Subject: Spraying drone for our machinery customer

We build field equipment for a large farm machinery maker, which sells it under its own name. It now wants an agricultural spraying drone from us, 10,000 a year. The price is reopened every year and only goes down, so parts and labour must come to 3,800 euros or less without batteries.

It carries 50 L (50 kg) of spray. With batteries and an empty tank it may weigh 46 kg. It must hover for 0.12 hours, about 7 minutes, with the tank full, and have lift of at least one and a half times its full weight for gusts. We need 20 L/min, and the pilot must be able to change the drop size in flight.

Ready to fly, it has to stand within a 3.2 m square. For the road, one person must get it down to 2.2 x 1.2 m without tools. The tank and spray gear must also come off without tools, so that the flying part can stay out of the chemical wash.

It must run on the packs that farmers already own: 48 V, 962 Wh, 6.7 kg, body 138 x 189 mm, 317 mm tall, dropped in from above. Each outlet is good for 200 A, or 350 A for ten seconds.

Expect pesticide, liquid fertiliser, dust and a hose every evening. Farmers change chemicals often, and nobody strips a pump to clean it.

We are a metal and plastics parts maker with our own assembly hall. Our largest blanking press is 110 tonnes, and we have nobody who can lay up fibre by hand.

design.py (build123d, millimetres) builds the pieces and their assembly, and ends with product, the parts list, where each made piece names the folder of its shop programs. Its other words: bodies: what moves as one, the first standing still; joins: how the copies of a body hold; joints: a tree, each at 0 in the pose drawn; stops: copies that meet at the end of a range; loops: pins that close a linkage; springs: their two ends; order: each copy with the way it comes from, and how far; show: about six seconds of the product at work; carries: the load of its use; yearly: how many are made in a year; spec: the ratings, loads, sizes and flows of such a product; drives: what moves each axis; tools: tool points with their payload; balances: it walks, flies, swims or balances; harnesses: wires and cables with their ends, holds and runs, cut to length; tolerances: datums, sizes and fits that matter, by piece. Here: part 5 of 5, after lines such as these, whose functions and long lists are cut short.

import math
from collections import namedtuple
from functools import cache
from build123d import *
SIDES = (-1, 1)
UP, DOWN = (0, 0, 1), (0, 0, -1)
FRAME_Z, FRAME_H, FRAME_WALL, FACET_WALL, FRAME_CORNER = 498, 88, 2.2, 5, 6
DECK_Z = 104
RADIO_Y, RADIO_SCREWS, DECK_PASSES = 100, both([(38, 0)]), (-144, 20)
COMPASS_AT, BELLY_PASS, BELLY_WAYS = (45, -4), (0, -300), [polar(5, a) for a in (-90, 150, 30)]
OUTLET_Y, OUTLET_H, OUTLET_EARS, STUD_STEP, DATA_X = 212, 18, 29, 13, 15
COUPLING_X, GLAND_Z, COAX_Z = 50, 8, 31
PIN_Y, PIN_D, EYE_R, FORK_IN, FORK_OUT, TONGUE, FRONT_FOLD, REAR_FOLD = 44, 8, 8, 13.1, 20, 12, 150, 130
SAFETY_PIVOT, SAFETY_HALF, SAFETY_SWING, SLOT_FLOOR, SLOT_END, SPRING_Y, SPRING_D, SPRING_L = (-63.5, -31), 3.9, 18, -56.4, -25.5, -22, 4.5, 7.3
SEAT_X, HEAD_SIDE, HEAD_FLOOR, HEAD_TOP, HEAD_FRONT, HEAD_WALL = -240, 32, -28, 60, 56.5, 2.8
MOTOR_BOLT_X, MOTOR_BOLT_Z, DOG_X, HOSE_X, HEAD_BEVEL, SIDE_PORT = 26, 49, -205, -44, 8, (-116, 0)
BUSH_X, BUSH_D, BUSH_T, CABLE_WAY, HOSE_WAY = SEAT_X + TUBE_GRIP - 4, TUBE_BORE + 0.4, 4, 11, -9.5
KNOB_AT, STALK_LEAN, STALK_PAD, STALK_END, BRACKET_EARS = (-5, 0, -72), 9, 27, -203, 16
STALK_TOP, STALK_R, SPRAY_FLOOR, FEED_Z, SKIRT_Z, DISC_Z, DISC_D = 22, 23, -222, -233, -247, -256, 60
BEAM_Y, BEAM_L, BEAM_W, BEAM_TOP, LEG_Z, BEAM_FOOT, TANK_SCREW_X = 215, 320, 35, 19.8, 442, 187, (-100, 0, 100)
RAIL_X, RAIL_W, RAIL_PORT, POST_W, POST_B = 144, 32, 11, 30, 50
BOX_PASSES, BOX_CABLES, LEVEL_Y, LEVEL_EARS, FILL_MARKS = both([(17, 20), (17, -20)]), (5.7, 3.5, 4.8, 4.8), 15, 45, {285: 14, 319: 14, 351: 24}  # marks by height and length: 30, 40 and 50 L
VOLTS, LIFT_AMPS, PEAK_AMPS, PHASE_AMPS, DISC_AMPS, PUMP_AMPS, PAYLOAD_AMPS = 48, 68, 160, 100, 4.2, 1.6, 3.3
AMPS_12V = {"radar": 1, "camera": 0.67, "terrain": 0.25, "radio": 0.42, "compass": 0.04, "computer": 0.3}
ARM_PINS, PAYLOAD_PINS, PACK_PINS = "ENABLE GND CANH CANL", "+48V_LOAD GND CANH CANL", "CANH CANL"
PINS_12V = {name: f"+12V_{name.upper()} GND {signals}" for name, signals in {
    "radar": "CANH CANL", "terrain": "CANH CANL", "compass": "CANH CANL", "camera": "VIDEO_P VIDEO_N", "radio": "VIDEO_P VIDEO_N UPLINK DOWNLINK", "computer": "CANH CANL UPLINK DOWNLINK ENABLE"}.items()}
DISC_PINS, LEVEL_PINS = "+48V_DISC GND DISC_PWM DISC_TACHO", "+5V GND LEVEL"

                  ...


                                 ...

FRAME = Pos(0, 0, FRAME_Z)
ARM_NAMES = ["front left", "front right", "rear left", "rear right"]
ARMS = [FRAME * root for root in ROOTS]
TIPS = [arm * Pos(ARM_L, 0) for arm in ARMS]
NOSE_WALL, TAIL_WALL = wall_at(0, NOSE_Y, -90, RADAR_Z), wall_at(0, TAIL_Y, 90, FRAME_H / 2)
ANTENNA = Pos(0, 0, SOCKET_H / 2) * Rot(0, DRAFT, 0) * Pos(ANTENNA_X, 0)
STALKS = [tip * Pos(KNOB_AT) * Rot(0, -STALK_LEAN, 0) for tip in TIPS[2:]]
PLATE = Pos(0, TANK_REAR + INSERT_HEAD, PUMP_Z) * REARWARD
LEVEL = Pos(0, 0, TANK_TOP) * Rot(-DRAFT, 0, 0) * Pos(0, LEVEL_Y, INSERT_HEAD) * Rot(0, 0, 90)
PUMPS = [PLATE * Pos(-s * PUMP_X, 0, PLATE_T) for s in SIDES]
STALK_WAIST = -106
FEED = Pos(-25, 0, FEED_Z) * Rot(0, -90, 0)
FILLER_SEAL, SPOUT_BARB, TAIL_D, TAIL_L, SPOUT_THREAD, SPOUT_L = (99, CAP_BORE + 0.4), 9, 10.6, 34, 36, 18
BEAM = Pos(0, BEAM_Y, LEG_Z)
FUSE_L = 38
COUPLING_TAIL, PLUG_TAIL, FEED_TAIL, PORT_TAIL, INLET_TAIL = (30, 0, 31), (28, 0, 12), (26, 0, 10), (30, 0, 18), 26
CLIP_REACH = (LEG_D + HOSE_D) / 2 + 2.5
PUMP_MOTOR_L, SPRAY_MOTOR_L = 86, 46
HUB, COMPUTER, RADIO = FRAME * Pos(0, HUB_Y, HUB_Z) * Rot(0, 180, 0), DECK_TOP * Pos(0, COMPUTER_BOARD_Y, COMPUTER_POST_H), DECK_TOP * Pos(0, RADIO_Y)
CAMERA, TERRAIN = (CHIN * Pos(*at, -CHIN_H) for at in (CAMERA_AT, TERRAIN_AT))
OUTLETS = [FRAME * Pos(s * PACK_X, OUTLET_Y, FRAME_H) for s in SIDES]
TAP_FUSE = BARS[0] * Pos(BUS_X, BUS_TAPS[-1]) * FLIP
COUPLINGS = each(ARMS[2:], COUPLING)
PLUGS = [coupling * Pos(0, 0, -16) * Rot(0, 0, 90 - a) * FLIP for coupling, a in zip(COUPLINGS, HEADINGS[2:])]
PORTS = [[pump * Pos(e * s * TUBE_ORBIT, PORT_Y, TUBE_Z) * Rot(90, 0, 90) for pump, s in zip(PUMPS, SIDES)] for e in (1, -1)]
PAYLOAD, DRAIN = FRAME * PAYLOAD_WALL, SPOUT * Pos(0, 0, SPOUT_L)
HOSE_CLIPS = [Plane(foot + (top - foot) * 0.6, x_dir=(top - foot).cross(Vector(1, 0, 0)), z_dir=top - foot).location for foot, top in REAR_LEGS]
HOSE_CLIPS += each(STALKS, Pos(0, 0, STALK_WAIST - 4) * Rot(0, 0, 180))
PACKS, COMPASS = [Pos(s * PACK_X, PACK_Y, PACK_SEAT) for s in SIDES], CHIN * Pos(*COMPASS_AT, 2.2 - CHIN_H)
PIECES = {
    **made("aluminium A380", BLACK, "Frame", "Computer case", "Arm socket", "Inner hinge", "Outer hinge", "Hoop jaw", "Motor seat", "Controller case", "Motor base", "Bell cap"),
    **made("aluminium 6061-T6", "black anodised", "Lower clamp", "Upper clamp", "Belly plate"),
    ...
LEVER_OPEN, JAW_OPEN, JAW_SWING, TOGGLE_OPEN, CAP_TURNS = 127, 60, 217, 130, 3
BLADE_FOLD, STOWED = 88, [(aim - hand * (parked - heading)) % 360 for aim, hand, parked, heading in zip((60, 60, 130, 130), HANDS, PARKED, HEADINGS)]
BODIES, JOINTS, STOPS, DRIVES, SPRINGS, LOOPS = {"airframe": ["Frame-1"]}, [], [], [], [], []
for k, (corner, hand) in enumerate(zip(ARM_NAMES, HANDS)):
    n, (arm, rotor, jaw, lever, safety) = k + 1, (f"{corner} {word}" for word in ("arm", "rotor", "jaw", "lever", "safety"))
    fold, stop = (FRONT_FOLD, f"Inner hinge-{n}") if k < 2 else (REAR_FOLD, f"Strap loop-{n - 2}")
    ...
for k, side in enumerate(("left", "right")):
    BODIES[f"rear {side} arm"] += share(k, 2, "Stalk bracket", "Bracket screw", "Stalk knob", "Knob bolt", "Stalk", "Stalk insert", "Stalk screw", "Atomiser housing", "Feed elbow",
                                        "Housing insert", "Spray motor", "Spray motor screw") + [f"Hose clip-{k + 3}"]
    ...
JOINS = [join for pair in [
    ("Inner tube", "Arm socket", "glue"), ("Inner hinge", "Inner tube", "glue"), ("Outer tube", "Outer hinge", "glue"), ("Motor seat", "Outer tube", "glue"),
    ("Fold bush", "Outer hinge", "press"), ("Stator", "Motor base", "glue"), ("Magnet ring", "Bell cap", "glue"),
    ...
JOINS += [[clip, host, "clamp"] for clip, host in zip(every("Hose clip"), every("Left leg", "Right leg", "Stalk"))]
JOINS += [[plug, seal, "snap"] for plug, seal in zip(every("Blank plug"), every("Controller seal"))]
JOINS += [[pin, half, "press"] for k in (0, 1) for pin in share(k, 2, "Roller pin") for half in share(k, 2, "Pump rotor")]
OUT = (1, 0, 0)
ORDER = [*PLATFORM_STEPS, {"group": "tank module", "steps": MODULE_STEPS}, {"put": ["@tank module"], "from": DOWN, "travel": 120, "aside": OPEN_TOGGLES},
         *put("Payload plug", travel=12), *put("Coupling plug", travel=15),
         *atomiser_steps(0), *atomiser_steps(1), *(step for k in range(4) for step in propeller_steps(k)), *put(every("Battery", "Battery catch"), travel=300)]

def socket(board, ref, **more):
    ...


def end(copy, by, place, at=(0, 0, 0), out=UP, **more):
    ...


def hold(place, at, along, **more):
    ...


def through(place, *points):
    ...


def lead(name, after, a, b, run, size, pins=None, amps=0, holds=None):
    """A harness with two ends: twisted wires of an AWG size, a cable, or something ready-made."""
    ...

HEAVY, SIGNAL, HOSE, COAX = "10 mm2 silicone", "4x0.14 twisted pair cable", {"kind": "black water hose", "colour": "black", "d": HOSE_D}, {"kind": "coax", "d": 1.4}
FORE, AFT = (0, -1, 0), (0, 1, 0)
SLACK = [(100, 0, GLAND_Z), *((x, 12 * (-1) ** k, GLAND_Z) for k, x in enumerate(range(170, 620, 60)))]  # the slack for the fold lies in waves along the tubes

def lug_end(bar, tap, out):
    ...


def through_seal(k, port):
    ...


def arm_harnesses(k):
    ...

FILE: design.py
def spray_harnesses(k):
    n, side, arm, tip, stalk, name = k + 1, SIDES[k], ARMS[k + 2], TIPS[k + 2], STALKS[k], ("Left", "Right")[k]
    return [
        lead(f"{name} suction hose", "Plate screw-1", end("Tail plate-1", "fitting", DRAIN, (-side * SPOUT_BARB, 0, TAIL_L)), end(f"Inlet tail-{n}", "fitting", PORTS[0][k], (0, 0, INLET_TAIL)),
             [185, (side * 40, 235, 98)], HOSE),
        lead(f"{name} delivery hose", f"Coupling plug-{n}", end(f"Outlet elbow-{n}", "fitting", PORTS[1][k], PORT_TAIL, OUT), end(f"Coupling plug-{n}", "fitting", PLUGS[k], PLUG_TAIL, OUT),
             [215, (side * 185, 345, 180), "clip", 295, (side * 200, 222, 468)], HOSE, holds={"clip": hold(HOSE_CLIPS[k], (CLIP_REACH, 0, 7), UP, by=f"Hose clip-{n}")}),
        lead(f"{name} arm hose", f"Arm socket-{n + 2}", end(f"Hose coupling-{n}", "fitting", COUPLINGS[k], COUPLING_TAIL, OUT),
             end(f"Feed elbow-{n}", "fitting", stalk * FEED, FEED_TAIL, OUT, after=f"@atomiser {n}"),
             [682, *through(arm, *((x, -y, -10) for x, y, _ in SLACK[1:])), "bush", 306, *through(tip, (-90, 0, -5), (HOSE_X, 0, HEAD_FLOOR), (-25, 0, -100)), "clip", 108], HOSE,
             holds={"bush": hold(tip, (BUSH_X + BUSH_T / 2, 0, HOSE_WAY), OUT, by=f"Cable bush-{n + 2}"),
                    "clip": hold(HOSE_CLIPS[k + 2], (CLIP_REACH, 0, 7), DOWN, by=f"Hose clip-{n + 2}", after=f"@atomiser {n}")}),
        lead(f"{name} atomiser", f"Motor bolt-{4 * n + 8}", socket(f"Controller board-{n + 2}", "J4", fitted_in_place=True),
             end(f"Spray motor-{n}", "lead", stalk, (0, 0, SPRAY_FLOOR + SPRAY_MOTOR_L)),
             [440, *through_seal(k + 2, 1), *through(tip, (-135, -15, -3), (-60, -15, -5), (-15, -3, 0), (KNOB_AT[0], 0, HEAD_FLOOR)), *through(stalk, (0, 0, 0), (0, 0, STALK_WAIST))], "4x0.34 cable", DISC_PINS, DISC_AMPS),
        lead(f"{name} pump", "Plate screw-1", socket("Pump board-1", f"J{3 - k}", fitted_in_place=True, keyed="each faces its own grommet"),
             end(f"Pump motor-{n}", "lead", PUMPS[k], (side * 20.5, 0, -75), (side, 0, 0)), [165, *through(PLATE, (*BOX_PASSES[3 - k], 0), (*BOX_PASSES[3 - k], -40))],
             "4x0.25 cable", pump_pins(2 - k), PUMP_AMPS),
        lead(f"{name} antenna", "Cable gland-4", end(f"Antenna-{n}", "lead", ARMS[k] * ANTENNA, out=DOWN), socket("Computer board-1", f"J{n + 1}", exit=(-side, 0, 0), keyed="coloured sleeves", fitted_in_place=True),
             [396, *through(ARMS[k], (80, 0, 24), (0, 0, COAX_Z), (-25, 0, COAX_Z)), *through(FRAME, (side * 85, -70, 78), (side * 25, -135, 73), (side * 2, DECK_PASSES[0], DECK_Z),
                                                                               (side * 10, -135, DECK_Z + 16))], COAX)]


HUB_COPY, PLUGGED = "Hub board-1", "Cable gland-4"
HARNESSES = [
    *(harness for k in range(4) for harness in arm_harnesses(k)), *spray_harnesses(0), *spray_harnesses(1),
    {"name": "Hub supply", "after": "Tap fuse-1", "ends": {"plus": end("Tap fuse-1", "lead", TAP_FUSE, (FUSE_L, 0, 6), OUT), "minus": lug_end(1, 4, FORE), "hub": socket(HUB_COPY, "J5")},
     "runs": [["plus", 160, "hub"], ["minus", 155, "hub"]], "wires": [["+48V", "plus.1", "hub.1", "AWG18 red", 4.2], ["GND", "minus.1", "hub.2", "AWG18 black", 4.2]]},
    lead("Radar", PLUGGED, socket(HUB_COPY, "J9", keyed="like pins as its neighbour"), end("Radar-1", "lead", FRAME * NOSE_WALL, out=DOWN), [110], "AWG24", PINS_12V["radar"], AMPS_12V["radar"]),
    *(lead(name, PLUGGED, socket(HUB_COPY, ref, keyed="by length", fitted_in_place=True), end(f"{name}-1", "lead", place),
           [228, *through(FRAME * Pos(BELLY_PASS), (*hole, 12), (*hole, -8))], SIGNAL, PINS_12V[load], AMPS_12V[load])
      for (name, load, ref, place), hole in zip((("Camera", "camera", "J10", CAMERA), ("Terrain radar", "terrain", "J11", TERRAIN),
                                                 ("Compass", "compass", "J14", COMPASS * Pos(-12, 0, 5) * Rot(0, -90, 0))), BELLY_WAYS)),
    *(lead(f"{name} pack data", PLUGGED, socket(HUB_COPY, f"J{k + 12}", keyed="each on its pack's side"), end(f"Battery socket-{k + 1}", "lead", OUTLETS[k], (DATA_X, 0, 0), DOWN),
           [165, point(FRAME, side * 55, -115, 76), "front", 112, "rear", 183, point(FRAME, side * 55, 115, 76)], "AWG26", PACK_PINS, 0.05,
           {spot: hold(FRAME, (side * 55, y, DECK_Z - FRAME_WALL - 1.5), AFT, by="tape", on="Frame-1") for spot, y in (("front", -50), ("rear", 60))})
      for k, (name, side) in enumerate(zip(("Left", "Right"), SIDES))),
    lead("Computer", PLUGGED, socket(HUB_COPY, "J8", fitted_in_place=True), socket("Computer board-1", "J1"), [145, *through(FRAME, (8, -170, 52), (0, DECK_PASSES[0] + 1, DECK_Z))],
         "AWG26", PINS_12V["computer"], AMPS_12V["computer"]),
    lead("Radio", PLUGGED, socket(HUB_COPY, "J7"), end("Radio-1", "JST GH 6", RADIO, (0, -42, 10), FORE, row=OUT, fitted_in_place=True),
         [150, point(FRAME, -14, -118, 70), "tape", 135, *through(FRAME, (0, 0, 85), (0, DECK_PASSES[1], DECK_Z))], "AWG26", PINS_12V["radio"], AMPS_12V["radio"],
         {"tape": hold(FRAME, (-8, -60, DECK_Z - FRAME_WALL - 1.8), AFT, by="tape", on="Frame-1")}),
    lead("Payload socket", PLUGGED, socket(HUB_COPY, "J6"), end("Payload socket-1", "solder", PAYLOAD, (0, 0, -14), DOWN),
         [198, point(FRAME, 50, -150, 42), "front", 94, "rear", 165, point(FRAME, 60, 130, 55)], "4x0.5 twisted pair cable", PAYLOAD_PINS, PAYLOAD_AMPS,
         {name: hold(FRAME, (78, y, DECK_Z - FRAME_WALL - 3.2), AFT, by="tape", on="Frame-1") for name, y in (("front", -45), ("rear", 45))}),
    lead("Payload", "Plate screw-1", end("Payload socket-1", "M12 power 4", PAYLOAD, (28, 0, 30), OUT, drawn="Payload plug-1", after="Payload plug-1"),
         socket("Pump board-1", "J1", fitted_in_place=True), [115, "pad", 365, (143, 248, 340), (140, 230, 288), (70, 195, 285), point(PLATE, *BOX_PASSES[0], -15)],
         "4x0.5 twisted pair cable", PAYLOAD_PINS, PAYLOAD_AMPS, {"pad": hold(BEAM, (RAIL_X, BEAM_W / 2 + 3.2, 8), UP, by="tape", on="Cross beam-2", after="Payload plug-1")}),
    lead("Level sensor", "Leg bolt-8", end("Level sensor-1", "lead", LEVEL, (10, 25, 7), OUT), socket("Pump board-1", "J4", fitted_in_place=True),
         [275, (-100, 215, 472), "pad", 370, (-143, 248, 340), (-140, 230, 288), (-70, 195, 285), point(PLATE, *BOX_PASSES[1], -15)], "3x0.14 cable", LEVEL_PINS, 0.05,
         {"pad": hold(BEAM, (-115, BEAM_W / 2 + 2, -4), DOWN, by="tape", on="Cross beam-2")})]


# ---------------------------------------------------------------- product

def all_four(word, *values):
    return {f"{corner} {word}": values[k * len(values) // 4] for k, corner in enumerate(ARM_NAMES)}


def blades(angle):
    return {**all_four("blade A", angle), **all_four("blade B", -angle)}


def filling(part):
    return {f"{side} {word}": part * angle for side in ("left", "right") for word, angle in (("toggle", TOGGLE_OPEN), ("cap", 360 * CAP_TURNS))}


def spraying(rotor, disc, pump):
    return {**all_four("rotor", 360 * rotor), **{f"{side} {word}": 360 * turns for side in ("left", "right") for word, turns in (("disc", disc), ("pump", pump))}}


PAYLOAD_KG, PEAK_THRUST = 50, 440
SHOW = [
    {"move": all_four("safety", SAFETY_SWING), "seconds": 0.2},
    {"move": {**all_four("rotor", *STOWED), **blades(BLADE_FOLD), **all_four("lever", LEVER_OPEN)}, "seconds": 0.8}, {"move": all_four("jaw", JAW_OPEN), "seconds": 0.3},
    {"move": all_four("arm", FRONT_FOLD, 0), "seconds": 0.8}, {"move": {**all_four("arm", FRONT_FOLD, REAR_FOLD), **filling(1)}, "seconds": 0.8},
    {"move": {**all_four("arm", FRONT_FOLD, 0), **filling(0)}, "seconds": 0.7}, {"move": all_four("arm", 0), "seconds": 0.7},
    {"move": all_four("jaw", 0), "seconds": 0.3}, {"move": {**blades(0), **all_four("lever", 0)}, "seconds": 0.6}, {"move": all_four("safety", 0), "seconds": 0.2},
    {"move": spraying(7, 12, 3), "seconds": 3, "steady": True}]

product = {
    "name": "Agricultural spraying drone, 50 L",
    "yearly": 10000,
    "pieces": PIECES, "bodies": BODIES, "joins": JOINS, "joints": JOINTS, "stops": STOPS, "springs": SPRINGS, "loops": LOOPS,
    "drives": DRIVES, "order": ORDER, "harnesses": HARNESSES,
    "tolerances": {"together": [["Frame", "Belly plate"]]},  # a stepped reamer finishes the eight dowel holes through both, and they stay a numbered pair
    "balances": True,
    "tools": [{"on": "Tank-1", "at": [0, 0, 290], "payload_kg": PAYLOAD_KG}],
    "carries": [{"on": ["Tank-1"], "newtons": round(9.81 * PAYLOAD_KG)}],
    "show": SHOW,
    "spec": {"grams": 46000,  # with both packs and an empty tank
             "volts": VOLTS, "watts": 4 * LIFT_AMPS * VOLTS, "run_hours": 0.12,
             "loads": [{"on": "Motor seat-1", "newtons": PEAK_THRUST, "way": UP, "at": point(TIPS[0], 0, 0, MOTOR_BOLT_Z)}],
             "flows": [{"of": "water", "bar": 0.1, "in": (0, 0, 200), "out": point(DRAIN, SPOUT_BARB, 0, TAIL_L - 2), "bore": 7},
                       {"of": "water", "bar": 1, "in": point(PORTS[0][0], 0, 0, INLET_TAIL - 2), "out": point(PORTS[1][0] * Pos(-2, 0), *PORT_TAIL), "bore": 6},
                       {"of": "water", "bar": 0.1, "in": point(STALKS[0] * FEED * Pos(-2, 0), *FEED_TAIL), "out": point(STALKS[0], 9, 0, SKIRT_Z + 1), "bore": 6}]}}
